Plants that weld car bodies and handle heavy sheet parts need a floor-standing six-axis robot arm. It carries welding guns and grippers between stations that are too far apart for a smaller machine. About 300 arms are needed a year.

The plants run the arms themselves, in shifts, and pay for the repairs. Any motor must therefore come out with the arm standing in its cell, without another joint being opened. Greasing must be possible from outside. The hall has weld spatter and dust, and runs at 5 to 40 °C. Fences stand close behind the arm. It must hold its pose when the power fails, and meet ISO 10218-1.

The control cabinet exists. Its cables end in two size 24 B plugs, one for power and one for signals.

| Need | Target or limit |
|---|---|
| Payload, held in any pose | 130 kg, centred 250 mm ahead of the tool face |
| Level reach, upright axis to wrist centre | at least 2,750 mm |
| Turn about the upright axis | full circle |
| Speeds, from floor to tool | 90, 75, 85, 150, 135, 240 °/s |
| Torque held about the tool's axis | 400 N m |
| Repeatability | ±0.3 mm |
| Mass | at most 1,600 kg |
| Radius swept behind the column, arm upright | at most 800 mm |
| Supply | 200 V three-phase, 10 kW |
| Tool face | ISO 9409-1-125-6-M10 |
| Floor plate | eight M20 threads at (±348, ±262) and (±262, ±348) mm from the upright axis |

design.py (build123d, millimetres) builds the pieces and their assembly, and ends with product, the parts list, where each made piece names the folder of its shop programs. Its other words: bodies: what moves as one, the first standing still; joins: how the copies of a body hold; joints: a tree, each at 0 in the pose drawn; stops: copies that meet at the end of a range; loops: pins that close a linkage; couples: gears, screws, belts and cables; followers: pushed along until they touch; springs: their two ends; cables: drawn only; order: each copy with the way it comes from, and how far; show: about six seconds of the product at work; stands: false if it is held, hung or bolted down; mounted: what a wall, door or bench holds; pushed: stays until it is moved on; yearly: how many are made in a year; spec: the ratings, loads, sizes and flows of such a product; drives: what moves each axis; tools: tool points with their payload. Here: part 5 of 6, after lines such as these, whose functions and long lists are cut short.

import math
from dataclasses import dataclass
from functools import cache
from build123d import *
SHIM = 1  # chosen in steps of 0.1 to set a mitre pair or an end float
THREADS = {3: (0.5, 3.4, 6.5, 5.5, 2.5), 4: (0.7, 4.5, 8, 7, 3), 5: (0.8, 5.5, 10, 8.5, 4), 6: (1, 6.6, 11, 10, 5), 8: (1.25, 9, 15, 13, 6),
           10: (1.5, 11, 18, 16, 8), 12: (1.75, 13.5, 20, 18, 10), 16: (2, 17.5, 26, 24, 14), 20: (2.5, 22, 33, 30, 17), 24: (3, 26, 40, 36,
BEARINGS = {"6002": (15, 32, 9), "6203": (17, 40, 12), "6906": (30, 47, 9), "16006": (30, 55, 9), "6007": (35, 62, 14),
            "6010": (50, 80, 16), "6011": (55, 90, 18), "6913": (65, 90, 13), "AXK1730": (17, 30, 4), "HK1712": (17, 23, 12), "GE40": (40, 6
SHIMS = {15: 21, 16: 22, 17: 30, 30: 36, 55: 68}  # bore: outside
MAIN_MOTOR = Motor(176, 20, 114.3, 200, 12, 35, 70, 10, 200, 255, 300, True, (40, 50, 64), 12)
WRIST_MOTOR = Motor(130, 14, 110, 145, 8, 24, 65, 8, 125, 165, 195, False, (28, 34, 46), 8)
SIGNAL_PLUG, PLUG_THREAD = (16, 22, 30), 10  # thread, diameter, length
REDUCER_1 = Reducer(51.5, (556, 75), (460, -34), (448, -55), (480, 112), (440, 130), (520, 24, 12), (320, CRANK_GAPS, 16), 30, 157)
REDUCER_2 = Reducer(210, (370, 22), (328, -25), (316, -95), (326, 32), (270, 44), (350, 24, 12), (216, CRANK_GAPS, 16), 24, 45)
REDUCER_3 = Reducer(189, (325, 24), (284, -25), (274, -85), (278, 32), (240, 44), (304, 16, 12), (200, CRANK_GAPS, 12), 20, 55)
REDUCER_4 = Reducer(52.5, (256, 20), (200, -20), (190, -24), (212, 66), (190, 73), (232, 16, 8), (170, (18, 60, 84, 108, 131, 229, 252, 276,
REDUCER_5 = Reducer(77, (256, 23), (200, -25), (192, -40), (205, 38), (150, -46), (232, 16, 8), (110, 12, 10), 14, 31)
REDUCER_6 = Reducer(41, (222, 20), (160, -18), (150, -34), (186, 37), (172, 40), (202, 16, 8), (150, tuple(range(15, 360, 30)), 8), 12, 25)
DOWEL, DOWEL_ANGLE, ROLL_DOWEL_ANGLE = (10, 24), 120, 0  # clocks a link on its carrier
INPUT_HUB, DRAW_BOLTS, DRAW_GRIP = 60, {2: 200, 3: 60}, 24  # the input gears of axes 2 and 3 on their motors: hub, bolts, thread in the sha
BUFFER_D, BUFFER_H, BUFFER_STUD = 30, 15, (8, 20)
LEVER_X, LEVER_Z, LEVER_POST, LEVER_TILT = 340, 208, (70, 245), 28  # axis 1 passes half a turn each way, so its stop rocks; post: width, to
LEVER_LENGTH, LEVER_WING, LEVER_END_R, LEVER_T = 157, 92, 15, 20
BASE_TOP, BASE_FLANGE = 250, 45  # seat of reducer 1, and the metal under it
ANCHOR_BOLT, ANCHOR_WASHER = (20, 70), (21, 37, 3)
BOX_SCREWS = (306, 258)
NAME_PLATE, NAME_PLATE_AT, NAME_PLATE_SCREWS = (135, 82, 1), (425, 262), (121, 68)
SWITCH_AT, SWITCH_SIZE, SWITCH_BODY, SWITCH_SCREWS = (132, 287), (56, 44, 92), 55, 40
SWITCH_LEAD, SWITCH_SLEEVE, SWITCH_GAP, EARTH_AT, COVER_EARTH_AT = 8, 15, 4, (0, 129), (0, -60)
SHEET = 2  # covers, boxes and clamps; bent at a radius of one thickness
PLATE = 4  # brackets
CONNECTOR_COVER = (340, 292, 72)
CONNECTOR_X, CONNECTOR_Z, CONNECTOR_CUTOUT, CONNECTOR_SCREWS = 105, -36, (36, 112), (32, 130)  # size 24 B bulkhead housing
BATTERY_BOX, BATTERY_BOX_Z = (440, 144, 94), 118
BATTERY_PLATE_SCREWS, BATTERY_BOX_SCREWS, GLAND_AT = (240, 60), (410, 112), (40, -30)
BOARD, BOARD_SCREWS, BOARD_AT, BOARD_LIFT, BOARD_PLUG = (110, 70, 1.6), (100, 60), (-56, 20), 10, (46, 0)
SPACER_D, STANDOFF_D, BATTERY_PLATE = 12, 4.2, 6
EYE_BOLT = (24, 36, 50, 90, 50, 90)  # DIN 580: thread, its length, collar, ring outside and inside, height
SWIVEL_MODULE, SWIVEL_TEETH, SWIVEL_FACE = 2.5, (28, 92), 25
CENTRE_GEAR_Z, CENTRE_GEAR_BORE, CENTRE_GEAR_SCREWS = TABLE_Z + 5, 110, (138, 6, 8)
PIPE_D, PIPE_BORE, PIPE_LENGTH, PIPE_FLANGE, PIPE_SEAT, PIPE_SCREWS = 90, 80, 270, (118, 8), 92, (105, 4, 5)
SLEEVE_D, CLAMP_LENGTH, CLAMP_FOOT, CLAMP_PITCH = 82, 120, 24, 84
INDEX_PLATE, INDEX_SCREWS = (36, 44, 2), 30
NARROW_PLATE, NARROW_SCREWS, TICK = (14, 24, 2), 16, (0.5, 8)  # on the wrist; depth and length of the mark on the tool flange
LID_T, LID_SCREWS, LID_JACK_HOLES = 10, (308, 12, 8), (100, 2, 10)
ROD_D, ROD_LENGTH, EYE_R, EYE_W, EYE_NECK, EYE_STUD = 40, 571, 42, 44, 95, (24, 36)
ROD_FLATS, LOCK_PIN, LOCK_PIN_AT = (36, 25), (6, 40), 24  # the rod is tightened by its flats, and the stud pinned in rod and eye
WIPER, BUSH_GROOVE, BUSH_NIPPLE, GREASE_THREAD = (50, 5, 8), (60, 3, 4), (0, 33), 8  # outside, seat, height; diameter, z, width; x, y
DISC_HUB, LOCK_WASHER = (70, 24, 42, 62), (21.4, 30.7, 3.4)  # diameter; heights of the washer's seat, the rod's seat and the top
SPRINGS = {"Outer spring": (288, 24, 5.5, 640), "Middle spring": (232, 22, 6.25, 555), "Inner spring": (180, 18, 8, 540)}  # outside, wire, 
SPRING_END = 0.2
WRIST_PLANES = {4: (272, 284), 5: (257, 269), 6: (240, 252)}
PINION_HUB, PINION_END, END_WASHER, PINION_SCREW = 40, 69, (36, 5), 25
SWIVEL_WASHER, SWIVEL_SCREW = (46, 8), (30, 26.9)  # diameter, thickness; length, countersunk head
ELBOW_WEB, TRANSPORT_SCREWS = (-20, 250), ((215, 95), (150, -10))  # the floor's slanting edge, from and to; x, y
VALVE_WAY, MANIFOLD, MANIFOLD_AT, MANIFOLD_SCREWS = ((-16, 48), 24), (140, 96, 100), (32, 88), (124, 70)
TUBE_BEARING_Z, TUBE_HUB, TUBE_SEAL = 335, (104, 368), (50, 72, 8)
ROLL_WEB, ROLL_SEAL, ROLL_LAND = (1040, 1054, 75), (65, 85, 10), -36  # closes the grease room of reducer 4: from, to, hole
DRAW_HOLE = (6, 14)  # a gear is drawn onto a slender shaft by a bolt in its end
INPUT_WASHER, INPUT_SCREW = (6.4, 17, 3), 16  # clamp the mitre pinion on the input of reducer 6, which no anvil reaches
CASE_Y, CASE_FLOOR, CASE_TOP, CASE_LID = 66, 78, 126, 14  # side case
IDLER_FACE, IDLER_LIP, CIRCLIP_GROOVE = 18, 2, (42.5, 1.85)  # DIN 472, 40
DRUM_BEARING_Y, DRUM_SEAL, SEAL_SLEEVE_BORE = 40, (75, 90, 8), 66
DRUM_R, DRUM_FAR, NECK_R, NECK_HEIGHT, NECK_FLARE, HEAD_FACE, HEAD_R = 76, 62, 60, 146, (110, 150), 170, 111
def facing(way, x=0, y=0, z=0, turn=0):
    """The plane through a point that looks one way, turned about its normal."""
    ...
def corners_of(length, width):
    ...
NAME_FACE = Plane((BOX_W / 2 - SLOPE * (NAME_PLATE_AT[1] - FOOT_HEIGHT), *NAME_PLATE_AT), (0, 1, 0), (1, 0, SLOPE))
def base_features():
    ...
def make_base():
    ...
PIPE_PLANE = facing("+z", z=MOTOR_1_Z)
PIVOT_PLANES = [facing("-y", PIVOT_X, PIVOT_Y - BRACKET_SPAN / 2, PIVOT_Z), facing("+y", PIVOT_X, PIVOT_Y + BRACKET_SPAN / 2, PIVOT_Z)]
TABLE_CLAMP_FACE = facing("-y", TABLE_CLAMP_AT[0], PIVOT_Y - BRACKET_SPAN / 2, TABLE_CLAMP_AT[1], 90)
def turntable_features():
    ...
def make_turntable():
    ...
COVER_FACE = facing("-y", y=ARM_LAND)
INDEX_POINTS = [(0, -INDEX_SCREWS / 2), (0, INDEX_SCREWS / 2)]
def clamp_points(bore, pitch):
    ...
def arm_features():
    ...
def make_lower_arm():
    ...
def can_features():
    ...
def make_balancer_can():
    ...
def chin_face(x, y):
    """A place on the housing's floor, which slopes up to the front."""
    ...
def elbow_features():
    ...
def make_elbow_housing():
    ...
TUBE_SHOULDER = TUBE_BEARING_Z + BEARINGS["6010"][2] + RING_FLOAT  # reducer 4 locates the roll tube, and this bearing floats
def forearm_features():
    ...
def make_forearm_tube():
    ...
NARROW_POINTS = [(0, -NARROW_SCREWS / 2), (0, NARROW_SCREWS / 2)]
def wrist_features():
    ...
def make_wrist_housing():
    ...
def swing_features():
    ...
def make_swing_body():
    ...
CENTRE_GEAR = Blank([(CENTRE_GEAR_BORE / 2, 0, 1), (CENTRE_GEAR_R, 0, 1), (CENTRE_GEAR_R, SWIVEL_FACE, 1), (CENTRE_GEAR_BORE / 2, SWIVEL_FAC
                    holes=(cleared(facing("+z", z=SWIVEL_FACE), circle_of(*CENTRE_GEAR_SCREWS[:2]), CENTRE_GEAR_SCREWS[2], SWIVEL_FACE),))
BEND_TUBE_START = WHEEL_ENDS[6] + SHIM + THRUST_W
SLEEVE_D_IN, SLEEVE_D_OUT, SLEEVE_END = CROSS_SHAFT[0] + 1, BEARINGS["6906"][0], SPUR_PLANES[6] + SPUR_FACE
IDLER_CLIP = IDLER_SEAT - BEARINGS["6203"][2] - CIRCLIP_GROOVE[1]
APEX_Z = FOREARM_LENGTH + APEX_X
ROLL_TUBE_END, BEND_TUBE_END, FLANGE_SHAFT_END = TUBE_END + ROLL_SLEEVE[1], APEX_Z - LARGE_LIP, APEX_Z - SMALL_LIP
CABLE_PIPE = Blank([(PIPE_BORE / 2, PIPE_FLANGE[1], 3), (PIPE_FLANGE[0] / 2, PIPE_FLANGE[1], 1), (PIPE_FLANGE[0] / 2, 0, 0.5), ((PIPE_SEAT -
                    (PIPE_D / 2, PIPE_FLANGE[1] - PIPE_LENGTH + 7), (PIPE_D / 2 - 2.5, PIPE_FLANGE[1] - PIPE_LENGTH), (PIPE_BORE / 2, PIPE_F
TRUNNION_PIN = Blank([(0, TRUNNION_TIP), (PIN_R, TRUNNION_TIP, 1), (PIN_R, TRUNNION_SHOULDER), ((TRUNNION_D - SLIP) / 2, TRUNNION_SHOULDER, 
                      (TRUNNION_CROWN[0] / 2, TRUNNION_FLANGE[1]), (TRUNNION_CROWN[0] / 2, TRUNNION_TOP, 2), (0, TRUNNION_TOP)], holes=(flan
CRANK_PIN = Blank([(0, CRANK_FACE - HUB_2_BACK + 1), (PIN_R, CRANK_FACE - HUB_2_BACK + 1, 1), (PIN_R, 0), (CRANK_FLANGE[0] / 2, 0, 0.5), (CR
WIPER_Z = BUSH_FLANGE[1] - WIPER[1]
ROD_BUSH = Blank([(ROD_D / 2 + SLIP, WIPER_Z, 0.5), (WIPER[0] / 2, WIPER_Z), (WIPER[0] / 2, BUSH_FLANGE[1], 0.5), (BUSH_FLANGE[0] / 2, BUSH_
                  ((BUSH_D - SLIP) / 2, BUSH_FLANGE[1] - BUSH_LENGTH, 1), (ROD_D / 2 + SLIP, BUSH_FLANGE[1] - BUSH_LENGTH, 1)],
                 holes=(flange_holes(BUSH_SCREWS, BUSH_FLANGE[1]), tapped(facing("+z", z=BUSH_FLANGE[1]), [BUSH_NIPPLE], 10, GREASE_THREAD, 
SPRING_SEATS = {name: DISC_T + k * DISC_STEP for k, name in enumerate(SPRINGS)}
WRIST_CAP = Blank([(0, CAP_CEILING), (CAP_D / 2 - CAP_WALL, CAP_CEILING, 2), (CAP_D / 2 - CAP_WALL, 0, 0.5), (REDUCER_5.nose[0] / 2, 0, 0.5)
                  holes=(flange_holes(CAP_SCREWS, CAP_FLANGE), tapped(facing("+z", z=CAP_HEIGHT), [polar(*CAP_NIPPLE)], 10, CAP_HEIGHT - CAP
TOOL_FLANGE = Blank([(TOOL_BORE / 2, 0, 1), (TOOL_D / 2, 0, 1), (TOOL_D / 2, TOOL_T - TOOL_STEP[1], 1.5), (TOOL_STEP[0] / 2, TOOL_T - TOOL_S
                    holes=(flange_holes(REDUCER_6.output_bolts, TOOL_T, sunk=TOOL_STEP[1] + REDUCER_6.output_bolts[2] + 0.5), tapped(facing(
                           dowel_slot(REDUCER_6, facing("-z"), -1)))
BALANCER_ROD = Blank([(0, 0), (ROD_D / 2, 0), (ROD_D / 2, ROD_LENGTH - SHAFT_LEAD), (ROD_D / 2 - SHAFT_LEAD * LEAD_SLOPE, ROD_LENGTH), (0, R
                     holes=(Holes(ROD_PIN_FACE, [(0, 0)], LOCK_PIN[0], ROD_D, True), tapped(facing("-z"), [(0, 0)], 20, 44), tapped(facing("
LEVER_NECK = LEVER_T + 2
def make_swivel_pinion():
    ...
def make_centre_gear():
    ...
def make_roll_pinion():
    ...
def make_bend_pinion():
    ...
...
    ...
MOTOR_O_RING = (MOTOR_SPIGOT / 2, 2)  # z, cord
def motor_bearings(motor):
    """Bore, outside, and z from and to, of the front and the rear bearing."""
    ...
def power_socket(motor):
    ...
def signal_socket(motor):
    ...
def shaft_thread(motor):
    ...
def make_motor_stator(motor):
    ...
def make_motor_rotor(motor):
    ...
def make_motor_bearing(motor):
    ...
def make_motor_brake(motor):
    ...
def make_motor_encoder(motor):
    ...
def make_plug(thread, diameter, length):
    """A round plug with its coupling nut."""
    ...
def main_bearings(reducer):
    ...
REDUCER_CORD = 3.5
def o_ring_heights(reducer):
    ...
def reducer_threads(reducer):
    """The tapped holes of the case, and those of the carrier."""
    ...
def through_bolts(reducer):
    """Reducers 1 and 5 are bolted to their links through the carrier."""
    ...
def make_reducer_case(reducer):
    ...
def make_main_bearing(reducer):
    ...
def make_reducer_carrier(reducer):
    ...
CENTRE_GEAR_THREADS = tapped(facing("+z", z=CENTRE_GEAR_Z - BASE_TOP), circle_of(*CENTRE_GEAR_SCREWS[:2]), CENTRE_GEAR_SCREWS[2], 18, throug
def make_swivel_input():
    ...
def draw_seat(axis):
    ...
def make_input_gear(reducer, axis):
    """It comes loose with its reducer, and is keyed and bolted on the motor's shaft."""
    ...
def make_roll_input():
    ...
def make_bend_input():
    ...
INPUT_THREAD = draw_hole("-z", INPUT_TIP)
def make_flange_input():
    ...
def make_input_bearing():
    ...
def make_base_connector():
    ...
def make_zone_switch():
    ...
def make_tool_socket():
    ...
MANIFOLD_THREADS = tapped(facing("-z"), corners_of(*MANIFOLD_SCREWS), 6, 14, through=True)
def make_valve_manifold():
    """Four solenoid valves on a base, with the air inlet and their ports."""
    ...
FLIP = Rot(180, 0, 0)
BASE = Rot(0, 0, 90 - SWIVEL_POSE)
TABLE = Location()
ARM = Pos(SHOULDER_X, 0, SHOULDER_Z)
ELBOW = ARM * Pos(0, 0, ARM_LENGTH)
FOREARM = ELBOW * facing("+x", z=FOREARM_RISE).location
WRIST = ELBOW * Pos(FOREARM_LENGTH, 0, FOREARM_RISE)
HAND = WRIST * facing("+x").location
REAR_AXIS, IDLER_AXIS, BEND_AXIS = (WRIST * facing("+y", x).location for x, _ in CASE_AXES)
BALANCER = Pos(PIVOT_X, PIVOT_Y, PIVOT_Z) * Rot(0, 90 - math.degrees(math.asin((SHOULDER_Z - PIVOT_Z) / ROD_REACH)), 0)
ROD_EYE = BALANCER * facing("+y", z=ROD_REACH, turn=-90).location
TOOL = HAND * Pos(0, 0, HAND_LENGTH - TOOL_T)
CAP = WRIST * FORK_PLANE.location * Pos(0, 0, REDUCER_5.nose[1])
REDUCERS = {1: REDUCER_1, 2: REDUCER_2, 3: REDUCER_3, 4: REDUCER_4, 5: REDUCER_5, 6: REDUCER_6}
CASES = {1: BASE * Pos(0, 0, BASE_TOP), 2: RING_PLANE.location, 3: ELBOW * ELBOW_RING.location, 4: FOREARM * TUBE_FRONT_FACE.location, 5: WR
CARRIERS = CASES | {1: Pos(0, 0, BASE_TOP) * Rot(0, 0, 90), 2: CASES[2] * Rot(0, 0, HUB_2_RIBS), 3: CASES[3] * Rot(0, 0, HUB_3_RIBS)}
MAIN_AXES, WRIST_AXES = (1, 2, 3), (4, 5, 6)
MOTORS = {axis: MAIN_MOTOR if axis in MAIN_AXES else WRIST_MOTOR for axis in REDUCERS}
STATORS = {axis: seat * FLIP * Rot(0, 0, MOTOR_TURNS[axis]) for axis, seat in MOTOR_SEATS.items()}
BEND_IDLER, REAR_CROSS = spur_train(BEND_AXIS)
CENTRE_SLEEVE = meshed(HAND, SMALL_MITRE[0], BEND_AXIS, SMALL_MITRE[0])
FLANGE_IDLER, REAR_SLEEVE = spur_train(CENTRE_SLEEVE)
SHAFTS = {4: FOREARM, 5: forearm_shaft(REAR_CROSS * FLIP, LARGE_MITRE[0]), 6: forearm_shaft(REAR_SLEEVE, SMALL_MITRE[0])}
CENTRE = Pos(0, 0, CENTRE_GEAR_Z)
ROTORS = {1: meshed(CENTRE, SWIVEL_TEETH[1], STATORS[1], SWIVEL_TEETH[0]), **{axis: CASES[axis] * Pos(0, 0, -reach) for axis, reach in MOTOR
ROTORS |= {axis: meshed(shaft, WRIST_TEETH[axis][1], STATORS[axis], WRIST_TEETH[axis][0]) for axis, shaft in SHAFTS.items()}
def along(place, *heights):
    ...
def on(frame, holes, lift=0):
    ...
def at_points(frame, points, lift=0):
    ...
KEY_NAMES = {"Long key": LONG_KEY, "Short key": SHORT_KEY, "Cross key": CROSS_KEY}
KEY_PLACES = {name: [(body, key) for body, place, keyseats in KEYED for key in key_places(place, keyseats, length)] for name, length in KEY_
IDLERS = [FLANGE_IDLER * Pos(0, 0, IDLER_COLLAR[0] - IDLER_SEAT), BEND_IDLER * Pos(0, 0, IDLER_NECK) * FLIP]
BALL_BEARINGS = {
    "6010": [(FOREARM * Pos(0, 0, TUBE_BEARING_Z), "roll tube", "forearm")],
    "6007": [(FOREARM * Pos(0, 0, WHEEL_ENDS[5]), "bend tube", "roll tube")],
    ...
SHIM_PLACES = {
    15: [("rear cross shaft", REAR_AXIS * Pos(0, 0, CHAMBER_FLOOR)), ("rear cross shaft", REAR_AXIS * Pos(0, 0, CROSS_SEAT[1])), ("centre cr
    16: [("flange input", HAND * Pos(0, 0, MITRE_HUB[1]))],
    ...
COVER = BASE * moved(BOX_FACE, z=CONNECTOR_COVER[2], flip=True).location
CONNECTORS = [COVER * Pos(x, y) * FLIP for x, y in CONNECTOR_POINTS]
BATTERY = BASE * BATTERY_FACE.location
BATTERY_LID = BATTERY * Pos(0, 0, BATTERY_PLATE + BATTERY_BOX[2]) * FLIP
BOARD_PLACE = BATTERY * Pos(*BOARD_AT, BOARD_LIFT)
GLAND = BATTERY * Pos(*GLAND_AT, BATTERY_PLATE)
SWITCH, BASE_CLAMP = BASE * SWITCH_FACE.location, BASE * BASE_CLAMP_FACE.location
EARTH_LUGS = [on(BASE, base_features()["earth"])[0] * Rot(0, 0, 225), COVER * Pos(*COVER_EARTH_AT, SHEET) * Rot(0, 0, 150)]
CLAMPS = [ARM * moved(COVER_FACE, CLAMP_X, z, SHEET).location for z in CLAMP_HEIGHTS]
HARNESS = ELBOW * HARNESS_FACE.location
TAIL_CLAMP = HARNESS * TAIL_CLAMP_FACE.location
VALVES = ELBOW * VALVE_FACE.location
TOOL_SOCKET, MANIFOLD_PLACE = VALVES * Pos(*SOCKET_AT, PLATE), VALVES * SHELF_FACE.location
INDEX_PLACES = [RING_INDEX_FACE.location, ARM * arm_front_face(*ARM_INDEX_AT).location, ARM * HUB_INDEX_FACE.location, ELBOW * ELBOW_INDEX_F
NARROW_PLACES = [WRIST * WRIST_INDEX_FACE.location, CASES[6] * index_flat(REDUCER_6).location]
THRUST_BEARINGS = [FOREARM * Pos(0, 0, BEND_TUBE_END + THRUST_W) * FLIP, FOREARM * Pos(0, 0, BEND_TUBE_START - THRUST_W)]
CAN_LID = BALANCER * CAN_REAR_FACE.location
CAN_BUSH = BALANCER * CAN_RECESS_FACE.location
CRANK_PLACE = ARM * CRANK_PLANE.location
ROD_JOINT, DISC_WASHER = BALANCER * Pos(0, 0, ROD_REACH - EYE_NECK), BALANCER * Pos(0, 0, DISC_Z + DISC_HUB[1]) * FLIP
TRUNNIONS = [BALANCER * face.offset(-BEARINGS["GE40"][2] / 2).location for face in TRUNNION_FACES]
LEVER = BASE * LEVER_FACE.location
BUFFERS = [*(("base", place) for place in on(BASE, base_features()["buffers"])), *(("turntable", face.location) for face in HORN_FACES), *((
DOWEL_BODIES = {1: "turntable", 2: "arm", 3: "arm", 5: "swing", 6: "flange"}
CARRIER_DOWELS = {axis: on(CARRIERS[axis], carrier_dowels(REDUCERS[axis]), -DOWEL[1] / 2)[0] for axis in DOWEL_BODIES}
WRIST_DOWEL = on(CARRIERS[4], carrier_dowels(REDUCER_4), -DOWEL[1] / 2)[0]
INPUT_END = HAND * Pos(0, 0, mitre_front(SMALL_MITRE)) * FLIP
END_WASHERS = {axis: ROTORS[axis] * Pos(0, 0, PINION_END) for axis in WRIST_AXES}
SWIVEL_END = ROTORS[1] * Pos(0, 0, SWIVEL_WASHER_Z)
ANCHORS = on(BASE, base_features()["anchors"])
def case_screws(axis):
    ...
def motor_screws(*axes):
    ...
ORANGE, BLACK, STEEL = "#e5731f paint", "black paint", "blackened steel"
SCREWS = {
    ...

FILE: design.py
    "Elbow carrier screw": (12, 50, ORANGE, "arm", on(ARM, arm_features()["elbow bolts"])),
    "Roll case screw": (8, 35, ORANGE, "forearm", case_screws(4)),
    "Roll carrier screw": (10, 35, ORANGE, "wrist", on(WRIST, wrist_features()["flange bolts"])),
    "Bend case screw": (8, 35, ORANGE, "wrist", case_screws(5)),
    "Bend carrier screw": (10, 100, STEEL, "swing", on(CARRIERS[5], through_bolts(REDUCER_5))),
    "Flange case screw": (8, 35, ORANGE, "swing", case_screws(6)),
    "Tool flange screw": (8, 20, STEEL, "flange", on(TOOL, TOOL_FLANGE.holes[0], -TOOL_FLANGE.holes[0].spot[1])),
    "Turntable motor screw": (12, 35, STEEL, "turntable", motor_screws(1, 2)),
    "Elbow motor screw": (12, 35, STEEL, "forearm", motor_screws(3)),
    "Wrist motor screw": (8, 25, STEEL, "forearm", motor_screws(4, 5, 6)),
    "Shoulder draw bolt": (MAIN_MOTOR.draw_bolt, DRAW_BOLTS[2], STEEL, "shoulder motor", along(CASES[2], draw_seat(2))),
    "Elbow draw bolt": (MAIN_MOTOR.draw_bolt, DRAW_BOLTS[3], STEEL, "elbow motor", along(CASES[3], draw_seat(3))),
    **{f"{name} pinion screw": (WRIST_MOTOR.draw_bolt, PINION_SCREW, STEEL, f"{name.lower()} motor", along(END_WASHERS[axis], END_WASHER[1])) for axis, name in zip(WRIST_AXES, ("Roll", "Bend", "Flange"))},
    "Input screw": (DRAW_HOLE[0], INPUT_SCREW, STEEL, "flange input", along(INPUT_END, INPUT_WASHER[2])),
    "Centre gear screw": (8, 40, STEEL, "centre gear", on(CENTRE, CENTRE_GEAR.holes[0])),
    "Pipe screw": (5, 16, STEEL, "turntable", on(PIPE_PLANE.location, CABLE_PIPE.holes[0])),
    "Forearm screw": (12, 40, ORANGE, "forearm", on(FOREARM, forearm_features()["flange bolts"])),
    "Side case screw": (8, 90, ORANGE, "wrist", on(BEND_AXIS, lid_features()["bolts"])),
    "Side lid screw": (5, 25, ORANGE, "wrist", on(BEND_AXIS, lid_features()["screws"])),
    "Cap screw": (6, 16, ORANGE, "wrist", on(CAP, WRIST_CAP.holes[0])),
    "Trunnion screw": (8, 25, STEEL, "turntable", [place for plane in PIVOT_PLANES for place in on(plane.location, TRUNNION_PIN.holes[0])]),
    "Crank pin screw": (8, 25, ORANGE, "arm", on(CRANK_PLACE, CRANK_PIN.holes[0])),
    "Bush screw": (8, 30, ORANGE, "can", on(CAN_BUSH, ROD_BUSH.holes[0])),
    "Can lid screw": (LID_SCREWS[2], 25, ORANGE, "can", on(CAN_LID, LID_HOLES[0])),
    "Blanking screw": (10, 12, STEEL, "can", on(BALANCER, can_features()["ties"])),
    "Disc screw": (20, 60, STEEL, "rod", along(DISC_WASHER, LOCK_WASHER[2])),
    "Transport screw": (12, 16, STEEL, "forearm", [ELBOW * chin_face(*at).location for at in TRANSPORT_SCREWS]),
    "Connector cover screw": (6, 80, STEEL, "base", at_points(COVER * FLIP, corners_of(*BOX_SCREWS))),
    "Earth screw": (6, 10, "zinc steel", "base", along(EARTH_LUGS[0], LUG_PALM[1])),
    "Cover earth screw": (6, 12, "zinc steel", "base", [COVER * Pos(*COVER_EARTH_AT) * FLIP]),

    "Base clamp screw": (6, 12, STEEL, "base", at_points(BASE_CLAMP, clamp_points(SLEEVE_D, 0), SHEET)),
    "Connector screw": (4, 12, STEEL, "base", [place for connector in CONNECTORS for place in at_points(connector, corners_of(*CONNECTOR_SCREWS), 5)]),
    "Battery plate screw": (6, 14, STEEL, "base", on(BASE, base_features()["battery plate"], BATTERY_PLATE)),
    "Battery box screw": (6, 100, STEEL, "base", at_points(BATTERY_LID * FLIP, corners_of(*BATTERY_BOX_SCREWS))),
    "Board screw": (3, 8, STEEL, "base", at_points(BOARD_PLACE, corners_of(*BOARD_SCREWS), BOARD[2])),
    "Switch screw": (5, 60, STEEL, "base", on(BASE, base_features()["switch"], SWITCH_BODY)),
    "Turntable clamp screw": (6, 12, STEEL, "turntable", on(TABLE, turntable_features()["clamp"], SHEET)),
    "Arm cover screw": (6, 12, STEEL, "arm", [place for name in ("lower cover", "upper cover") for place in on(ARM, arm_features()[name], SHEET)]),
    "Arm clamp screw": (6, 14, STEEL, "arm", [place for name in ("lower clamp", "upper clamp") for place in on(ARM, arm_features()[name], 2 * SHEET)]),
    "Bracket screw": (6, 12, STEEL, "forearm", [place for name in ("harness bracket", "valve bracket") for place in on(ELBOW, elbow_features()[name], PLATE)]),
    "Tail clamp screw": (6, 14, STEEL, "forearm", on(HARNESS, TAIL_CLAMP_HOLES, SHEET)),
    "Socket screw": (4, 16, STEEL, "forearm", on(ELBOW, elbow_features()["socket"], PLATE + 5)),
    "Manifold screw": (6, 14, STEEL, "forearm", at_points(MANIFOLD_PLACE * FLIP, corners_of(*MANIFOLD_SCREWS), PLATE)),
}


def screws(name):
    size, length, _, _, places = SCREWS[name]
    return [place * make_cap_screw(size, length) for place in places]


def keys(name):
    return [place * make_key(KEY_NAMES[name]) for _, place in KEY_PLACES[name]]


def shims(bore):
    return [place * make_shim(bore) for _, place in SHIM_PLACES[bore]]


def power_plugs(axes):
    return [STATORS[axis] * power_socket(MOTORS[axis]).location * make_plug(*MOTORS[axis].plug) for axis in axes]


def inner_rings(number):
    return [place * make_inner_ring(number) for place, _, _ in BALL_BEARINGS[number]]


def outer_rings(number):
    return [place * make_outer_ring(number) for place, _, _ in BALL_BEARINGS[number]]


def bearings_of_motor(axis):
    return [STATORS[axis] * Pos(0, 0, start + RUN / 2) * make_motor_bearing(MOTORS[axis]) for _, _, start, _ in motor_bearings(MOTORS[axis])]


def bearings_of_reducer(axis):
    return [place * make_main_bearing(REDUCERS[axis]) for place in along(CASES[axis], *main_bearings(REDUCERS[axis]))]


def o_rings_of_reducer(axis):
    return [place * make_o_ring(REDUCERS[axis].pilot[0], 0, REDUCER_CORD) for place in along(CASES[axis], *o_ring_heights(REDUCERS[axis]))]


# Each grease room has a nipple, and an outlet that is opened while it is filled; the rod bush vents along its rod.
NIPPLES = [("base", *on(BASE, base_features()["grease"])), ("arm", *on(ARM, arm_features()["shoulder grease"])), ("arm", *on(ARM, arm_features()["elbow grease"])),
           ("forearm", *on(ELBOW, elbow_features()["grease"])), ("wrist", *on(BEND_AXIS, lid_features()["grease"])), ("forearm", *on(FOREARM, forearm_features()["grease"])),
           ("wrist", *on(CAP, WRIST_CAP.holes[1])), ("swing", *on(WRIST, swing_features()["neck grease"])), ("can", *on(CAN_BUSH, ROD_BUSH.holes[1]))]
OUTLETS = [(body, *on(frame, features[name], -1)) for body, frame, features, name in (
    ("turntable", TABLE, turntable_features(), "swivel outlet"), ("turntable", TABLE, turntable_features(), "shoulder outlet"), ("forearm", ELBOW, elbow_features(), "elbow outlet"),
    ("forearm", ELBOW, elbow_features(), "gearbox outlet"), ("wrist", WRIST, wrist_features(), "outlet"), ("swing", WRIST, swing_features(), "outlet"),
    ("forearm", FOREARM, forearm_features(), "outlet"), ("swing", WRIST, swing_features(), "neck outlet"))]

if __name__ == "__main__":
    assembly = Compound(children=[
        BASE * make_base(),  # Base-1
        *[place * make_washer(*ANCHOR_WASHER) for place in ANCHORS],  # Anchor washer
        LEVER * make_lever_pin(),  # Lever pin-1
        LEVER * Pos(0, 0, (LEVER_NECK - LEVER_T) / 2) * Rot(0, 0, -LEVER_TILT) * make_stop_lever(),  # Stop lever-1
        *[place * make_buffer() for _, place in BUFFERS],  # Buffer
        *[place * Rot(0, 0, -45) * make_eye_bolt() for place in on(BASE, base_features()["eyes"])],  # Lifting eye
        COVER * make_connector_cover(),  # Connector cover-1
        *[place * make_spacer(CONNECTOR_COVER[2] - SHEET) for place in at_points(COVER, corners_of(*BOX_SCREWS), SHEET)],  # Cover spacer
        CONNECTORS[0] * make_base_connector(),  # Power connector-1
        CONNECTORS[1] * make_base_connector(),  # Signal connector-1
        *[place * make_nut() for connector in CONNECTORS for place in at_points(connector, corners_of(*CONNECTOR_SCREWS), -SHEET - 3.2)],  # Connector nut
        *[place * make_earth_lug() for place in EARTH_LUGS],  # Earth lug
        EARTH_LUGS[1] * Pos(0, 0, LUG_PALM[1]) * make_lock_nut(),  # Earth nut-1
        BASE_CLAMP * make_base_clamp(),  # Base clamp-1
        BATTERY * make_battery_plate(),  # Battery plate-1
        GLAND * make_gland(),  # Cable gland-1
        *[place * make_standoff() for place in at_points(BATTERY, BOARD_POINTS)],  # Board standoff
        BOARD_PLACE * make_backup_board(),  # Backup board-1
        BATTERY_LID * make_battery_box(),  # Battery box-1
        *[place * make_spacer(BATTERY_BOX[2] - SHEET) for place in at_points(BATTERY_LID, corners_of(*BATTERY_BOX_SCREWS), SHEET)],  # Box spacer
        BASE * NAME_FACE.location * make_name_plate(),  # Name plate-1
        *[place * make_button_screw(4, 6) for place in on(BASE, base_features()["name plate"], NAME_PLATE[2])],  # Name plate screw
        SWITCH * make_zone_switch(),  # Zone switch-1
        TABLE * make_turntable(),  # Turntable-1
        CENTRE * make_centre_gear(),  # Centre gear-1
        ROTORS[1] * make_swivel_pinion(),  # Swivel pinion-1
        SWIVEL_END * make_swivel_washer(),  # Swivel washer-1
        SWIVEL_END * Pos(0, 0, SWIVEL_WASHER[1]) * make_countersunk_screw(),  # Swivel pinion screw-1
        PIPE_PLANE.location * make_cable_pipe(),  # Cable pipe-1
        CENTRE * Pos(0, 0, SWIVEL_FACE - 12) * make_lip_seal(PIPE_D, CENTRE_GEAR_BORE, 12),  # Pipe seal-1
        TABLE_CLAMP_FACE.location * make_loop_clamp(),  # Loop clamp-1
        ARM * make_lower_arm(),  # Lower arm-1
        ARM * COVER_FACE.location * make_lower_cover(),  # Lower cover-1
        ARM * COVER_FACE.location * make_upper_cover(),  # Upper cover-1
        *[place * make_harness_clamp() for place in CLAMPS],  # Harness clamp
        *[place * make_index_plate() for place in INDEX_PLACES],  # Index plate
        *[place * make_button_screw(4, 6) for plate in INDEX_PLACES for place in at_points(plate, INDEX_POINTS, INDEX_PLATE[2])],  # Index screw
        *[place * make_narrow_plate() for place in NARROW_PLACES],  # Narrow plate
        *[place * make_button_screw(3, 6) for plate in NARROW_PLACES for place in at_points(plate, NARROW_POINTS, NARROW_PLATE[2])],  # Narrow plate screw
        BALANCER * make_balancer_can(),  # Balancer can-1
        CAN_LID * make_balancer_lid(),  # Balancer lid-1
        CAN_BUSH * make_rod_bush(),  # Rod bush-1
        CAN_BUSH * Pos(0, 0, WIPER_Z) * make_wiper(),  # Rod wiper-1
        BALANCER * Pos(0, 0, ROD_START) * make_balancer_rod(),  # Balancer rod-1
        BALANCER * Pos(0, 0, DISC_Z) * make_spring_disc(),  # Spring disc-1
        DISC_WASHER * make_washer(*LOCK_WASHER),  # Lock washer-1
        BALANCER * Pos(0, 0, DISC_Z + SPRING_SEATS["Outer spring"] - SPRING_END) * make_outer_spring(),  # Outer spring-1
        BALANCER * Pos(0, 0, DISC_Z + SPRING_SEATS["Middle spring"] - SPRING_END) * make_middle_spring(),  # Middle spring-1
        BALANCER * Pos(0, 0, DISC_Z + SPRING_SEATS["Inner spring"] - SPRING_END) * make_inner_spring(),  # Inner spring-1
        ROD_EYE * make_rod_eye(),  # Rod eye-1
        ROD_JOINT * make_eye_stud(),  # Eye stud-1
        *[ROD_JOINT * facing("+y", z=z).location * make_lock_pin() for z in (-LOCK_PIN_AT, LOCK_PIN_AT)],  # Lock pin
        ROD_EYE * make_plain_cup(),  # Eye bearing-1
        ROD_EYE * make_plain_ball(),  # Eye ball-1
        *[place * make_plain_cup() for place in TRUNNIONS],  # Trunnion bearing
        *[place * make_plain_ball() for place in TRUNNIONS],  # Trunnion ball
        *[plane.location * make_trunnion_pin() for plane in PIVOT_PLANES],  # Trunnion pin
        CRANK_PLACE * make_crank_pin(),  # Crank pin-1
        ELBOW * make_elbow_housing(),  # Elbow housing-1
        HARNESS * make_harness_bracket(),  # Harness bracket-1
        TAIL_CLAMP * make_tail_clamp(),  # Tail clamp-1
        *[place * FLIP * make_lock_nut() for place in on(HARNESS, TAIL_CLAMP_HOLES, -PLATE)],  # Clamp nut
        VALVES * make_valve_bracket(),  # Valve bracket-1
        TOOL_SOCKET * make_tool_socket(),  # Tool socket-1
        MANIFOLD_PLACE * make_valve_manifold(),  # Valve manifold-1
        FOREARM * make_forearm_tube(),  # Forearm tube-1
        FOREARM * Pos(0, 0, TUBE_SHOULDER + TUBE_SEAL[2] + 1) * FLIP * make_lip_seal(*TUBE_SEAL),  # Tube seal-1
        FOREARM * Pos(0, 0, ROLL_WEB[1] - ROLL_SEAL[2] - 1) * make_lip_seal(*ROLL_SEAL),  # Roll seal-1
        ROTORS[4] * make_roll_pinion(),  # Roll pinion-1
        SHAFTS[4] * Pos(0, 0, WRIST_PLANES[4][0]) * make_roll_wheel(),  # Roll wheel-1
        SHAFTS[4] * make_roll_tube(),  # Roll tube-1
        ROTORS[5] * make_bend_pinion(),  # Bend pinion-1
        SHAFTS[5] * Pos(0, 0, WRIST_PLANES[5][0]) * make_bend_wheel(),  # Bend wheel-1
        SHAFTS[5] * make_bend_tube(),  # Bend tube-1
        ROTORS[6] * make_flange_pinion(),  # Flange pinion-1
        SHAFTS[6] * Pos(0, 0, WRIST_PLANES[6][0]) * make_flange_wheel(),  # Flange wheel-1
        SHAFTS[6] * make_flange_shaft(),  # Flange shaft-1
        *[place * make_end_washer() for place in END_WASHERS.values()],  # End washer
        *[place * make_needle_bearing("HK1712") for place in along(FOREARM, BEND_TUBE_START, BEND_TUBE_END - BEARINGS["HK1712"][2])],  # Shaft bearing
        *[place * make_thrust_bearing() for place in THRUST_BEARINGS],  # Thrust bearing
        WRIST * make_wrist_housing(),  # Wrist housing-1
        WRIST_DOWEL * make_dowel(),  # Wrist dowel-1
        *[place * make_dowel() for place in CARRIER_DOWELS.values()],  # Carrier dowel
        SHAFTS[5] * Pos(0, 0, APEX_Z) * FLIP * make_large_mitre_pinion(),  # Large mitre pinion-1
        REAR_CROSS * FLIP * make_large_mitre_gear(),  # Large mitre gear-1
        *[place * make_small_mitre_pinion() for place in (SHAFTS[6] * Pos(0, 0, APEX_Z) * FLIP, HAND)],  # Small mitre pinion
        INPUT_END * make_washer(*INPUT_WASHER),  # Input washer-1
        *[place * make_mitre_sleeve() for place in (REAR_SLEEVE, CENTRE_SLEEVE)],  # Mitre sleeve
        *[place * Pos(0, 0, SLEEVE_END) * FLIP * make_sleeve_gear() for place in (REAR_SLEEVE, CENTRE_SLEEVE)],  # Sleeve gear
        REAR_CROSS * make_rear_cross_shaft(),  # Rear cross shaft-1
        BEND_AXIS * make_centre_cross_shaft(),  # Centre cross shaft-1
        *[place * make_cross_gear() for place in (REAR_CROSS, BEND_AXIS)],  # Cross gear
        *[place * make_idler() for place in IDLERS],  # Idler
        *[place * Pos(0, 0, IDLER_CLIP) * make_circlip() for place in IDLERS],  # Idler circlip
        IDLER_AXIS * make_idler_pin(),  # Idler pin-1
        BEND_AXIS * make_side_case(),  # Side case-1
        BEND_AXIS * make_side_lid(),  # Side lid-1
        BEND_AXIS * Pos(0, 0, CASE_Y) * FLIP * make_seal_sleeve(),  # Seal sleeve-1
        BEND_AXIS * Pos(0, 0, DRUM_FAR) * FLIP * make_lip_seal(*DRUM_SEAL),  # Drum seal-1
        WRIST * make_swing_body(),  # Swing body-1
        CAP * make_wrist_cap(),  # Wrist cap-1
        TOOL * make_tool_flange(),  # Tool flange-1
        *keys("Long key"),  # Long key
        *keys("Short key"),  # Short key
        *keys("Cross key"),  # Cross key
        *shims(15),  # Shim 15
        *shims(16),  # Shim 16
        *shims(17),  # Shim 17
        *shims(30),  # Shim 30
        *shims(55),  # Shim 55
        *[place * make_grease_nipple() for _, place in NIPPLES],  # Grease nipple
        *[place * make_outlet_screw() for _, place in OUTLETS],  # Outlet screw
        *inner_rings("6010"),  # Bearing 6010 inner
        *outer_rings("6010"),  # Bearing 6010 outer
        *inner_rings("6007"),  # Bearing 6007 inner
        *outer_rings("6007"),  # Bearing 6007 outer
        *inner_rings("6011"),  # Bearing 6011 inner
        *outer_rings("6011"),  # Bearing 6011 outer
        *inner_rings("6002"),  # Bearing 6002 inner
        *outer_rings("6002"),  # Bearing 6002 outer
        *inner_rings("6906"),  # Bearing 6906 inner
        *outer_rings("6906"),  # Bearing 6906 outer
        *inner_rings("6203"),  # Bearing 6203 inner
        *outer_rings("6203"),  # Bearing 6203 outer
        *inner_rings("6913"),  # Bearing 6913 inner
        *outer_rings("6913"),  # Bearing 6913 outer
        *inner_rings("16006"),  # Bearing 16006 inner
        *outer_rings("16006"),  # Bearing 16006 outer
        CASES[1] * make_reducer_case(REDUCER_1),  # Swivel reducer case-1
        CARRIERS[1] * make_reducer_carrier(REDUCER_1),  # Swivel reducer carrier-1
        Pos(0, 0, BASE_TOP) * make_swivel_input(),  # Swivel reducer input-1
        *bearings_of_reducer(1),  # Swivel main bearing
        *o_rings_of_reducer(1),  # Swivel reducer O-ring
        CASES[2] * make_reducer_case(REDUCER_2),  # Shoulder reducer case-1
        CARRIERS[2] * make_reducer_carrier(REDUCER_2),  # Shoulder reducer carrier-1
        CASES[2] * make_input_gear(REDUCER_2, 2),  # Shoulder reducer input-1
        *bearings_of_reducer(2),  # Shoulder main bearing
        *o_rings_of_reducer(2),  # Shoulder reducer O-ring
        CASES[3] * make_reducer_case(REDUCER_3),  # Elbow reducer case-1
        CARRIERS[3] * make_reducer_carrier(REDUCER_3),  # Elbow reducer carrier-1
        CASES[3] * make_input_gear(REDUCER_3, 3),  # Elbow reducer input-1
        *bearings_of_reducer(3),  # Elbow main bearing
        *o_rings_of_reducer(3),  # Elbow reducer O-ring
        CASES[4] * make_reducer_case(REDUCER_4),  # Roll reducer case-1
        CARRIERS[4] * make_reducer_carrier(REDUCER_4),  # Roll reducer carrier-1
        CASES[4] * make_roll_input(),  # Roll reducer input-1
        *bearings_of_reducer(4),  # Roll main bearing
        *o_rings_of_reducer(4),  # Roll reducer O-ring
        CASES[5] * make_reducer_case(REDUCER_5),  # Bend reducer case-1
        CARRIERS[5] * make_reducer_carrier(REDUCER_5),  # Bend reducer carrier-1
        CASES[5] * make_bend_input(),  # Bend reducer input-1
        *bearings_of_reducer(5),  # Bend main bearing
        *o_rings_of_reducer(5),  # Bend reducer O-ring
        CASES[6] * make_reducer_case(REDUCER_6),  # Flange reducer case-1
        CARRIERS[6] * make_reducer_carrier(REDUCER_6),  # Flange reducer carrier-1
        CASES[6] * make_flange_input(),  # Flange reducer input-1
        *bearings_of_reducer(6),  # Flange main bearing
        *o_rings_of_reducer(6),  # Flange reducer O-ring
        CASES[6] * make_input_bearing(),  # Flange input bearing-1
        *[STATORS[axis] * make_motor_stator(MAIN_MOTOR) for axis in MAIN_AXES],  # Main motor stator
        *[STATORS[axis] * make_motor_brake(MAIN_MOTOR) for axis in MAIN_AXES],  # Main motor brake
        *[STATORS[axis] * make_motor_encoder(MAIN_MOTOR) for axis in MAIN_AXES],  # Main motor encoder
        *[ROTORS[axis] * make_motor_rotor(MAIN_MOTOR) for axis in MAIN_AXES],  # Main motor rotor
        *[bearing for axis in MAIN_AXES for bearing in bearings_of_motor(axis)],  # Main motor bearing
        *[STATORS[axis] * make_o_ring(MAIN_MOTOR.spigot, *MOTOR_O_RING) for axis in MAIN_AXES],  # Main motor O-ring
        *[STATORS[axis] * make_motor_stator(WRIST_MOTOR) for axis in WRIST_AXES],  # Wrist motor stator
        *[STATORS[axis] * make_motor_brake(WRIST_MOTOR) for axis in WRIST_AXES],  # Wrist motor brake
        *[STATORS[axis] * make_motor_encoder(WRIST_MOTOR) for axis in WRIST_AXES],  # Wrist motor encoder
        *[ROTORS[axis] * make_motor_rotor(WRIST_MOTOR) for axis in WRIST_AXES],  # Wrist motor rotor
        *[bearing for axis in WRIST_AXES for bearing in bearings_of_motor(axis)],  # Wrist motor bearing
        *[STATORS[axis] * make_o_ring(WRIST_MOTOR.spigot, *MOTOR_O_RING) for axis in WRIST_AXES],  # Wrist motor O-ring
        *power_plugs(MAIN_AXES),  # Power plug
        *power_plugs(WRIST_AXES),  # Wrist power plug
        *[STATORS[axis] * signal_socket(motor).location * make_plug(*SIGNAL_PLUG) for axis, motor in MOTORS.items()],  # Encoder plug
        *screws("Anchor bolt"),  # Anchor bolt
        *screws("Swivel case screw"),  # Swivel case screw
        *screws("Swivel carrier screw"),  # Swivel carrier screw
        *screws("Shoulder case screw"),  # Shoulder case screw
        *screws("Shoulder carrier screw"),  # Shoulder carrier screw
        *screws("Elbow case screw"),  # Elbow case screw
        *screws("Elbow carrier screw"),  # Elbow carrier screw
        *screws("Roll case screw"),  # Roll case screw
        *screws("Roll carrier screw"),  # Roll carrier screw
        *screws("Bend case screw"),  # Bend case screw
        *screws("Bend carrier screw"),  # Bend carrier screw
        *screws("Flange case screw"),  # Flange case screw
        *screws("Tool flange screw"),  # Tool flange screw
        *screws("Turntable motor screw"),  # Turntable motor screw
        *screws("Elbow motor screw"),  # Elbow motor screw
        *screws("Wrist motor screw"),  # Wrist motor screw
        *screws("Shoulder draw bolt"),  # Shoulder draw bolt
        *screws("Elbow draw bolt"),  # Elbow draw bolt
        *screws("Roll pinion screw"),  # Roll pinion screw
        *screws("Bend pinion screw"),  # Bend pinion screw
        *screws("Flange pinion screw"),  # Flange pinion screw
        *screws("Input screw"),  # Input screw
        *screws("Centre gear screw"),  # Centre gear screw
        *screws("Pipe screw"),  # Pipe screw
        *screws("Forearm screw"),  # Forearm screw
        *screws("Side case screw"),  # Side case screw
        *screws("Side lid screw"),  # Side lid screw
        *screws("Cap screw"),  # Cap screw
        *screws("Trunnion screw"),  # Trunnion screw
        *screws("Crank pin screw"),  # Crank pin screw
        *screws("Bush screw"),  # Bush screw
        *[place * make_shear_screw(*SCREWS["Can lid screw"][:2]) for place in SCREWS["Can lid screw"][4]],  # Can lid screw
        *screws("Blanking screw"),  # Blanking screw
        *screws("Disc screw"),  # Disc screw
        *screws("Transport screw"),  # Transport screw
        *screws("Connector cover screw"),  # Connector cover screw
        *screws("Earth screw"),  # Earth screw
        *screws("Cover earth screw"),  # Cover earth screw
        *screws("Base clamp screw"),  # Base clamp screw
        *screws("Connector screw"),  # Connector screw
        *screws("Battery plate screw"),  # Battery plate screw
        *screws("Battery box screw"),  # Battery box screw
        *screws("Board screw"),  # Board screw
        *screws("Switch screw"),  # Switch screw
        *screws("Turntable clamp screw"),  # Turntable clamp screw
        *screws("Arm cover screw"),  # Arm cover screw
        *screws("Arm clamp screw"),  # Arm clamp screw
        *screws("Bracket screw"),  # Bracket screw
        *screws("Tail clamp screw"),  # Tail clamp screw
        *screws("Socket screw"),  # Socket screw
        *screws("Manifold screw"),  # Manifold screw
    ])


# ================================================================ the product
def copies(name, count=None, first=1):
    """Names of so many copies; all of them for a set of screws."""
    return [f"{name}-{first + k}" for k in range(count or len(SCREWS[name][4]))]


def first(*names):
    return [f"{name}-1" for name in names]


def made(name, material, finish, **more):
    return {name: {"folder": name.lower().replace(" ", "_"), "material": material, "finish": finish, **more}}


def bought(name, sold_as, finish=None, grams=None, **more):
    return {name: {"bought": sold_as, **({"finish": finish} if finish else {}), **({"grams": grams} if grams else {}), **more}}


def female(*sets):
    return [{"male": False, "d": holes.thread[0], "pitch": holes.thread[1], "from": list(place.position), "to": list((place * Pos(0, 0, -holes.thread[2])).position)} for holes in sets for place in holes.places()]


def thread(male, d, pitch, length, plane=Plane.XY):
    return [{"male": male, "d": d, "pitch": pitch, "from": list(plane.origin), "to": list(plane.origin + plane.z_dir * length)}]


IRON, CAST_ALUMINIUM, ALUMINIUM, SHEET_STEEL, GEAR_STEEL = "ductile iron", "aluminium A356", "aluminium 6061-T6", "steel DC01", "case-hardening steel 16MnCr5"
AXIS_NAMES = {1: "Swivel", 2: "Shoulder", 3: "Elbow", 4: "Roll", 5: "Bend", 6: "Flange"}
# rated and peak N m, and grams of case, carrier, input and each main bearing
REDUCER_DATA = {1: (4900, 12250, 62000, 66000, 12000, 7000), 2: (4900, 12250, 25000, 32000, 2000, 3500), 3: (4900, 12250, 22000, 29000, 1400, 1800),
                4: (1080, 2700, 9500, 10000, 1300, 600), 5: (1080, 2700, 8000, 7600, 200, 600), 6: (490, 1225, 5200, 6400, 450, 450)}
# name, and grams of stator, rotor, brake, encoder and each bearing
MOTOR_DATA = {MAIN_MOTOR: ("AC servo motor 5.9 kW, 200 V, 26 A, 28 N m at 2000 rpm, peak 70, 3000 rpm at most, with thermal protector, 24 V brake and absolute encoder", 15500, 6000, 4000, 600, 450),
              WRIST_MOTOR: ("AC servo motor 3 kW, 200 V, 16 A, 14.3 N m at 2000 rpm, peak 36, 3000 rpm at most, with thermal protector, 24 V brake and absolute encoder", 5600, 2200, 1500, 400, 150)}
BEARING_GRAMS = {"6002": 32, "6203": 65, "6906": 45, "16006": 85, "6007": 155, "6010": 260, "6011": 385, "6913": 215}
OPEN_BEARINGS = ("6906",)  # the wrist's grease passes through them to the mitre gears
RUBBER = {"material": "rubber NBR"}

PIECES = {}
for name in ("Base", "Turntable", "Lower arm", "Balancer can", "Elbow housing", "Wrist housing"):
    PIECES |= made(name, IRON, ORANGE)
for name in ("Forearm tube", "Swing body"):
    PIECES |= made(name, CAST_ALUMINIUM, ORANGE)
for name in ("Side case", "Side lid", "Wrist cap"):
    PIECES |= made(name, ALUMINIUM, ORANGE)
for name in ("Battery box", "Lower cover", "Upper cover", "Base clamp", "Harness clamp", "Loop clamp", "Tail clamp"):
    PIECES |= made(name, SHEET_STEEL, BLACK)
for name in ("Battery plate", "Harness bracket", "Valve bracket"):
    PIECES |= made(name, "mild steel S235", BLACK)
for name in ("Swivel pinion", "Centre gear", "Roll pinion", "Bend pinion", "Flange pinion", "Roll wheel", "Bend wheel", "Flange wheel", "Sleeve gear", "Cross gear", "Idler",
             "Large mitre pinion", "Large mitre gear", "Small mitre pinion", "Mitre sleeve"):
    PIECES |= made(name, GEAR_STEEL, "steel")
for name in ("Roll tube", "Bend tube", "Rear cross shaft", "Centre cross shaft", "Idler pin", "Cable pipe", "Spring disc", "Swivel washer", "Lever pin"):
    PIECES |= made(name, "steel C45", "steel")
for name in ("Name plate", "Index plate", "Narrow plate"):
    PIECES |= made(name, "aluminium 5052-H32", "aluminium")

for name in SPRINGS:
    PIECES |= made(name, "spring steel", STEEL)
PIECES |= (made("Connector cover", SHEET_STEEL, ORANGE) | made("Balancer lid", "mild steel S235", ORANGE) | made("Backup board", "FR4", "green plastic")
           | made("Flange shaft", "hardened shaft steel", "steel") | made("Rod bush", "phosphor bronze", ORANGE) | made("Seal sleeve", GEAR_STEEL, "steel") | made("Stop lever", "structural steel S355", BLACK) | made("End washer", "structural steel S355", "steel")
           | made("Balancer rod", "steel C45", "chrome", threads=female(*BALANCER_ROD.holes[1:])) | made("Rod eye", "steel C45", "steel", threads=female(eye_features()["stud"]))
           | made("Eye stud", "steel 42CrMo4", "steel", threads=thread(True, EYE_STUD[0], THREADS[EYE_STUD[0]][0], 2 * EYE_STUD[1], Plane.XY.offset(-EYE_STUD[1])))
           | made("Trunnion pin", GEAR_STEEL, "#3a3d42 paint") | made("Crank pin", GEAR_STEEL, ORANGE) | made("Tool flange", "steel C45", STEEL))
PIECES |= (bought("Connector nut", "ISO4032 M4") | bought("Clamp nut", "ISO7040 M6") | bought("Earth nut", "ISO7040 M6") | bought("Cable gland", "GLAND M16") | bought("Board standoff", f"STANDOFF M3x{BOARD_LIFT}")
           | bought("Name plate screw", "ISO7380 M4x6") | bought("Index screw", "ISO7380 M4x6") | bought("Narrow plate screw", "ISO7380 M3x6") | bought("Anchor washer", f"ISO7089 M{ANCHOR_BOLT[0]}", STEEL)
           | bought("Wrist dowel", "ISO2338 {}x{}".format(*DOWEL)) | bought("Carrier dowel", "ISO2338 {}x{}".format(*DOWEL)) | bought("Swivel pinion screw", f"ISO10642 M{MAIN_MOTOR.draw_bolt}x{SWIVEL_SCREW[0]}", STEEL)
           | bought("Lock pin", "slotted spring pin ISO 8752 {} x {}, heavy duty".format(*LOCK_PIN), STEEL, 5, material="spring steel")
           | bought("Lock washer", "wedge-locking washer pair M20, {} x {} x {}".format(*LOCK_WASHER), "zinc steel", 9, material="steel")
           | bought("Input washer", "hardened thick washer DIN 6340 M6, {} x {} x {}".format(*INPUT_WASHER), STEEL, 4.6, material="steel")
           | bought("Idler circlip", "bore circlip DIN 472 40 x {}, groove {} x {}".format(CIRCLIP_T, *CIRCLIP_GROOVE), STEEL, 5, material="spring steel", flexible=True)
           | bought("Buffer", "stop buffer {} x {} with stud M{} x {}, polyurethane 90 Shore A".format(BUFFER_D, BUFFER_H, *BUFFER_STUD), "black rubber", 25, material="polyurethane rubber", threads=thread(True, BUFFER_STUD[0], 1.25, -BUFFER_STUD[1]))
           | bought("Rod wiper", "rod wiper {} x {} x {}/{}, metal case, nbr".format(ROD_D, *WIPER), "black rubber", 12, **RUBBER)
           | bought("Lifting eye", "eye bolt DIN580 M24, 1800 kg, steel C15E", ORANGE, 809, material="steel", threads=thread(True, 24, 3, -EYE_BOLT[1]))
           | bought("Grease nipple", "grease nipple M10x1, DIN 71412 A, straight", "zinc steel", 6.1, material="zinc steel", threads=thread(True, 10, 1, -GREASE_NIPPLE_DEEP))
           | bought("Outlet screw", "taper screw plug DIN906 M10x1, steel, hexagon socket 5", STEEL, 3.9, material="steel", threads=thread(True, 10, 1, -8))
           | bought("Earth lug", "bare ring terminal 6 mm2, M6", "tin", 2.1, material="copper")
           | bought("Cover spacer", f"round spacer M6 x {CONNECTOR_COVER[2] - SHEET}, steel", "zinc steel", 43, material="steel") | bought("Box spacer", f"round spacer M6 x {BATTERY_BOX[2] - SHEET}, steel", "zinc steel", 56, material="steel")
           | bought("Shaft bearing", "drawn cup needle bearing HK1712, 17 x 23 x 12", "steel", 12, material="steel") | bought("Thrust bearing", "needle thrust bearing AXK1730 with two washers AS1730, 17 x 30 x 4", "steel", 12, material="steel")
           | bought("Pipe seal", "rotary shaft seal 90 x 110 x 12, type A, nbr", "black rubber", 60, **RUBBER) | bought("Tube seal", "rotary shaft seal 50 x 72 x 8, type A, nbr", "black rubber", 28, **RUBBER)
           | bought("Roll seal", "rotary shaft seal 65 x 85 x 10, type A, nbr", "black rubber", 40, **RUBBER) | bought("Drum seal", "rotary shaft seal 75 x 90 x 8, type A, nbr", "black rubber", 28, **RUBBER)
           | bought("Power connector", "heavy-duty connector size 24 B, 70 A motor contacts, brake contacts and earth, keyed, IP65", "#6f7780 paint", 650, material="aluminium")
           | bought("Signal connector", "heavy-duty connector size 24 B, 108 signal contacts 10 A and an air port, keyed, IP65", "#6f7780 paint", 600, material="aluminium")
           | bought("Power plug", "round motor plug M40, 3 phases 75 A, earth, brake pair and protector pair, keyed, IP67", "#8a8d90 paint", 330, material="zinc", threads=thread(False, MAIN_MOTOR.plug[0], 1.5, PLUG_THREAD))
           | bought("Wrist power plug", "round motor plug M28, 3 phases 46 A, earth, brake pair and protector pair, keyed, IP67", "#8a8d90 paint", 140, material="zinc", threads=thread(False, WRIST_MOTOR.plug[0], 1.5, PLUG_THREAD))
           | bought("Encoder plug", "round encoder plug M16, 10 poles, shielded, keyed, IP67", BLACK, 40, material="zinc", threads=thread(False, SIGNAL_PLUG[0], 1, PLUG_THREAD))
           | bought("Zone switch", "inductive proximity sensor, range 8 mm, 24 V 0.2 A, IP67", "black plastic", 300, material="PBT-GF30")
           | bought("Tool socket", "tool signal and air socket, 24 V 2 A, 24 poles, IP65", "#8d8f9c paint", 250, material="aluminium")
           | bought("Valve manifold", "manifold of four 5/2 solenoid valves, 24 V 2 W each, 8 bar", "#1e2126 plastic", 1600, material="aluminium", threads=female(MANIFOLD_THREADS)))
for name, (size, length, finish, _, _) in SCREWS.items():
    PIECES |= bought(name, f"ISO4762 M{size}x{length}", finish)
PIECES |= bought("Can lid screw", "shear-off screw M{} x {}, steel 8.8, with a cone head that stays".format(*SCREWS["Can lid screw"][:2]), ORANGE, 13, material="steel", threads=thread(True, LID_SCREWS[2], THREADS[LID_SCREWS[2]][0], -SCREWS["Can lid screw"][1]))
PIECES |= bought("Anchor bolt", "floor anchor bolt M{} x {} with a cap head, steel 12.9, drawn down to the floor".format(*ANCHOR_BOLT), STEEL, 240, material="steel")
for name, length in KEY_NAMES.items():
    PIECES |= bought(name, f"parallel key DIN6885 A 5 x 5 x {length}, steel C45", "steel", round(0.19 * length), material="steel")
for bore, outside in SHIMS.items():
    PIECES |= bought(f"Shim {bore}", f"shim ring {bore} x {outside} x {SHIM}, steel, DIN 988", "steel", round(0.0062 * (outside ** 2 - bore ** 2), 1), material="steel")
for name in ("Eye", "Trunnion"):
    sold_as = "spherical plain bearing GE40 UK-2RS, 40 x 62 x 28, maintenance-free, 277 kN"
    PIECES |= bought(f"{name} bearing", sold_as, "steel", 150, material="steel") | bought(f"{name} ball", sold_as, "steel", 160, material="steel")
for number, grams in BEARING_GRAMS.items():
    play = "C4" if number == "6203" else "C3"  # both rings of an idler's bearing are tight
    sold_as = "deep groove ball bearing {} {}, {} x {} x {}".format(number if number in OPEN_BEARINGS else f"{number}-2RS", play, *BEARINGS[number])
    PIECES |= bought(f"Bearing {number} inner", sold_as, "steel", round(0.35 * grams), material="steel") | bought(f"Bearing {number} outer", sold_as, "steel", round(0.65 * grams), material="steel")
for axis, (rated, peak, case, carrier, drive, bearing) in REDUCER_DATA.items():
    name, reducer = AXIS_NAMES[axis], REDUCERS[axis]
    sold_as = f"cycloidal reducer {reducer.flange[0]} mm, {reducer.ratio}:1, {rated} N m, peak {peak}, with main bearings and seals"
    case_threads, carrier_threads = (female(*holes) for holes in reducer_threads(reducer))
    PIECES |= (bought(f"{name} reducer case", sold_as, STEEL if axis in (2, 3) else ORANGE, case, material="steel", threads=case_threads)
               | bought(f"{name} reducer carrier", sold_as, STEEL if axis in (2, 3) else ORANGE, carrier, material="steel", threads=carrier_threads)
               | bought(f"{name} reducer input", sold_as, "steel", drive, material="steel", threads=female(*{1: [CENTRE_GEAR_THREADS], 6: [INPUT_THREAD]}.get(axis, [])))
               | bought(f"{name} main bearing", sold_as, "steel", bearing, material="steel") | bought(f"{name} reducer O-ring", sold_as, "black rubber", 8, **RUBBER))
PIECES |= bought("Flange input bearing", PIECES["Flange reducer case"]["bought"], "steel", 40, material="steel")
for name, motor in (("Main motor", MAIN_MOTOR), ("Wrist motor", WRIST_MOTOR)):
    sold_as, stator, rotor, brake, encoder, bearing = MOTOR_DATA[motor]
    PIECES |= (bought(f"{name} stator", sold_as, "#1c1c24 paint", stator, material="steel", threads=thread(True, motor.plug[0], 1.5, PLUG_THREAD, power_socket(motor)))
               | bought(f"{name} rotor", sold_as, "steel", rotor, material="steel", threads=female(shaft_thread(motor))) | bought(f"{name} brake", sold_as, "#1c1c24 paint", brake, material="steel")
               | bought(f"{name} encoder", sold_as, "#1c1c24 paint", encoder, material="aluminium", threads=thread(True, SIGNAL_PLUG[0], 1, PLUG_THREAD, signal_socket(motor)))
               | bought(f"{name} bearing", sold_as, "steel", bearing, material="steel") | bought(f"{name} O-ring", sold_as, "black rubber", 1, **RUBBER))


def motor_part(axis, part):
    return f"{'Main' if axis in MAIN_AXES else 'Wrist'} motor {part}-{(axis - 1) % 3 + 1}"


def motor_bearing_pair(axis):
    return copies(motor_part(axis, "bearing")[:-2], 2, 2 * ((axis - 1) % 3) + 1)


def motor_frame(axis):
    return [motor_part(axis, part) for part in ("stator", "brake", "encoder", "O-ring")] + motor_bearing_pair(axis)


def reducer_part(axis, part):
    return f"{AXIS_NAMES[axis]} reducer {part}-1"


def reducer_frame(axis):
    return [reducer_part(axis, "case"), *copies(f"{AXIS_NAMES[axis]} reducer O-ring", len(o_ring_heights(REDUCERS[axis]))), *copies(f"{AXIS_NAMES[axis]} main bearing", 2)]


def plugs(axis):
    return [f"Power plug-{axis}" if axis in MAIN_AXES else f"Wrist power plug-{axis - 3}", f"Encoder plug-{axis}"]


def rings(number, k=1):
    return [f"Bearing {number} inner-{k}", f"Bearing {number} outer-{k}"]


SHARES = {"bend motor share": motor_bearing_pair(5)[0], "flange motor share": motor_bearing_pair(6)[0], "flange input share": "Flange input bearing-1"}
BODIES = {
    "base": ["Base-1", "Lever pin-1", *reducer_frame(1)],
    "stop lever": ["Stop lever-1"],
    "turntable": [*first("Turntable", "Cable pipe", "Loop clamp", "Index plate"), *copies("Trunnion pin", 2), *copies("Trunnion ball", 2), *copies("Index screw", 2), reducer_part(1, "carrier"), *reducer_frame(2), *motor_frame(1), *motor_frame(2), *plugs(1), *plugs(2)],
    "arm": [*first("Lower arm", "Lower cover", "Upper cover", "Crank pin", "Eye ball"), *copies("Harness clamp", 2), *copies("Index plate", 2, 2), *copies("Index screw", 4, 3), reducer_part(2, "carrier"), reducer_part(3, "carrier")],
    "can": [*first("Balancer can", "Balancer lid", "Rod bush", "Rod wiper", *SPRINGS), *copies("Trunnion bearing", 2)],
    "rod": [*first("Balancer rod", "Spring disc", "Lock washer", "Rod eye", "Eye stud", "Eye bearing"), *copies("Lock pin", 2)],
    "forearm": [*first("Elbow housing", "Forearm tube", "Tube seal", "Roll seal", "Harness bracket", "Tail clamp", "Valve bracket", "Tool socket", "Valve manifold"), *copies("Clamp nut", 4), *copies("Index plate", 2, 4), *copies("Index screw", 4, 7),
                *reducer_frame(3), *reducer_frame(4), *(copy for axis in (3, 4, 5, 6) for copy in motor_frame(axis) + plugs(axis) if copy not in SHARES.values())],
    "wrist": [*first("Wrist housing", "Side case", "Side lid", "Idler pin", "Seal sleeve", "Wrist cap", "Narrow plate", "Wrist dowel"), *copies("Narrow plate screw", 2), reducer_part(4, "carrier"), *reducer_frame(5)],
    "swing": [*first("Swing body", "Drum seal"), "Narrow plate-2", *copies("Narrow plate screw", 2, 3), reducer_part(5, "carrier"), *reducer_frame(6)],
    "flange": ["Tool flange-1", reducer_part(6, "carrier")],
    "centre gear": [*first("Centre gear", "Pipe seal"), reducer_part(1, "input")],
    "swivel motor": [motor_part(1, "rotor"), *first("Swivel pinion", "Swivel washer", "Swivel pinion screw")],
    "shoulder motor": [motor_part(2, "rotor"), reducer_part(2, "input")],
    "elbow motor": [motor_part(3, "rotor"), reducer_part(3, "input")],
    "roll motor": [motor_part(4, "rotor"), "Roll pinion-1", "End washer-1"],
    "bend motor": [motor_part(5, "rotor"), "Bend pinion-1", "End washer-2"],
    "flange motor": [motor_part(6, "rotor"), "Flange pinion-1", "End washer-3"],
    "roll tube": [*first("Roll tube", "Roll wheel"), reducer_part(4, "input")],
    "bend tube": [*first("Bend tube", "Bend wheel", "Large mitre pinion"), *copies("Shaft bearing", 2)],
    "flange shaft": [*first("Flange shaft", "Flange wheel", "Small mitre pinion"), *copies("Thrust bearing", 2)],
    "rear cross shaft": first("Rear cross shaft", "Large mitre gear", "Cross gear"),
    "centre cross shaft": ["Centre cross shaft-1", "Cross gear-2", reducer_part(5, "input")],
    "rear sleeve": first("Mitre sleeve", "Sleeve gear"),
    "centre sleeve": ["Mitre sleeve-2", "Sleeve gear-2"],
    "flange idler": ["Idler-1", "Idler circlip-1"],
    "bend idler": ["Idler-2", "Idler circlip-2"],
    "flange input": ["Small mitre pinion-2", "Input washer-1", reducer_part(6, "input")],
    **{body: [copy] for body, copy in SHARES.items()},
}
for name, (_, _, _, body, _) in SCREWS.items():
    BODIES[body] += copies(name)
for name, places in (*KEY_PLACES.items(), *((f"Shim {bore}", places) for bore, places in SHIM_PLACES.items()), ("Grease nipple", NIPPLES), ("Outlet screw", OUTLETS), ("Buffer", BUFFERS),
                     ("Carrier dowel", list(zip(DOWEL_BODIES.values(), CARRIER_DOWELS.values())))):
    for k, (body, _) in enumerate(places, 1):
        BODIES[body].append(f"{name}-{k}")
for number, places in BALL_BEARINGS.items():
    for k, (_, *bodies) in enumerate(places, 1):
        for body, copy in zip(bodies, rings(number, k)):
            BODIES[body].append(copy)

# Each bearing: what its inner ring is pressed on, and what its outer ring is pressed into. None is a ring that slides, so that each shaft has a floating end.
BEARING_SEATS = {("6010", 1): ("Roll tube-1", None), ("6007", 1): ("Bend tube-1", None), ("6011", 1): ("Large mitre pinion-1", "Wrist housing-1"),
                 ("6002", 1): ("Rear cross shaft-1", None), ("6002", 2): ("Rear cross shaft-1", None), ("6002", 3): ("Centre cross shaft-1", None),
                 **{("6906", k): (f"Mitre sleeve-{(k + 1) // 2}", "Side case-1") for k in (1, 2, 3, 4)}, **{("6203", k): ("Idler pin-1", f"Idler-{k}") for k in (1, 2)},
                 ("6913", 1): (None, "Swing body-1"), ("16006", 1): ("Small mitre pinion-2", None)}
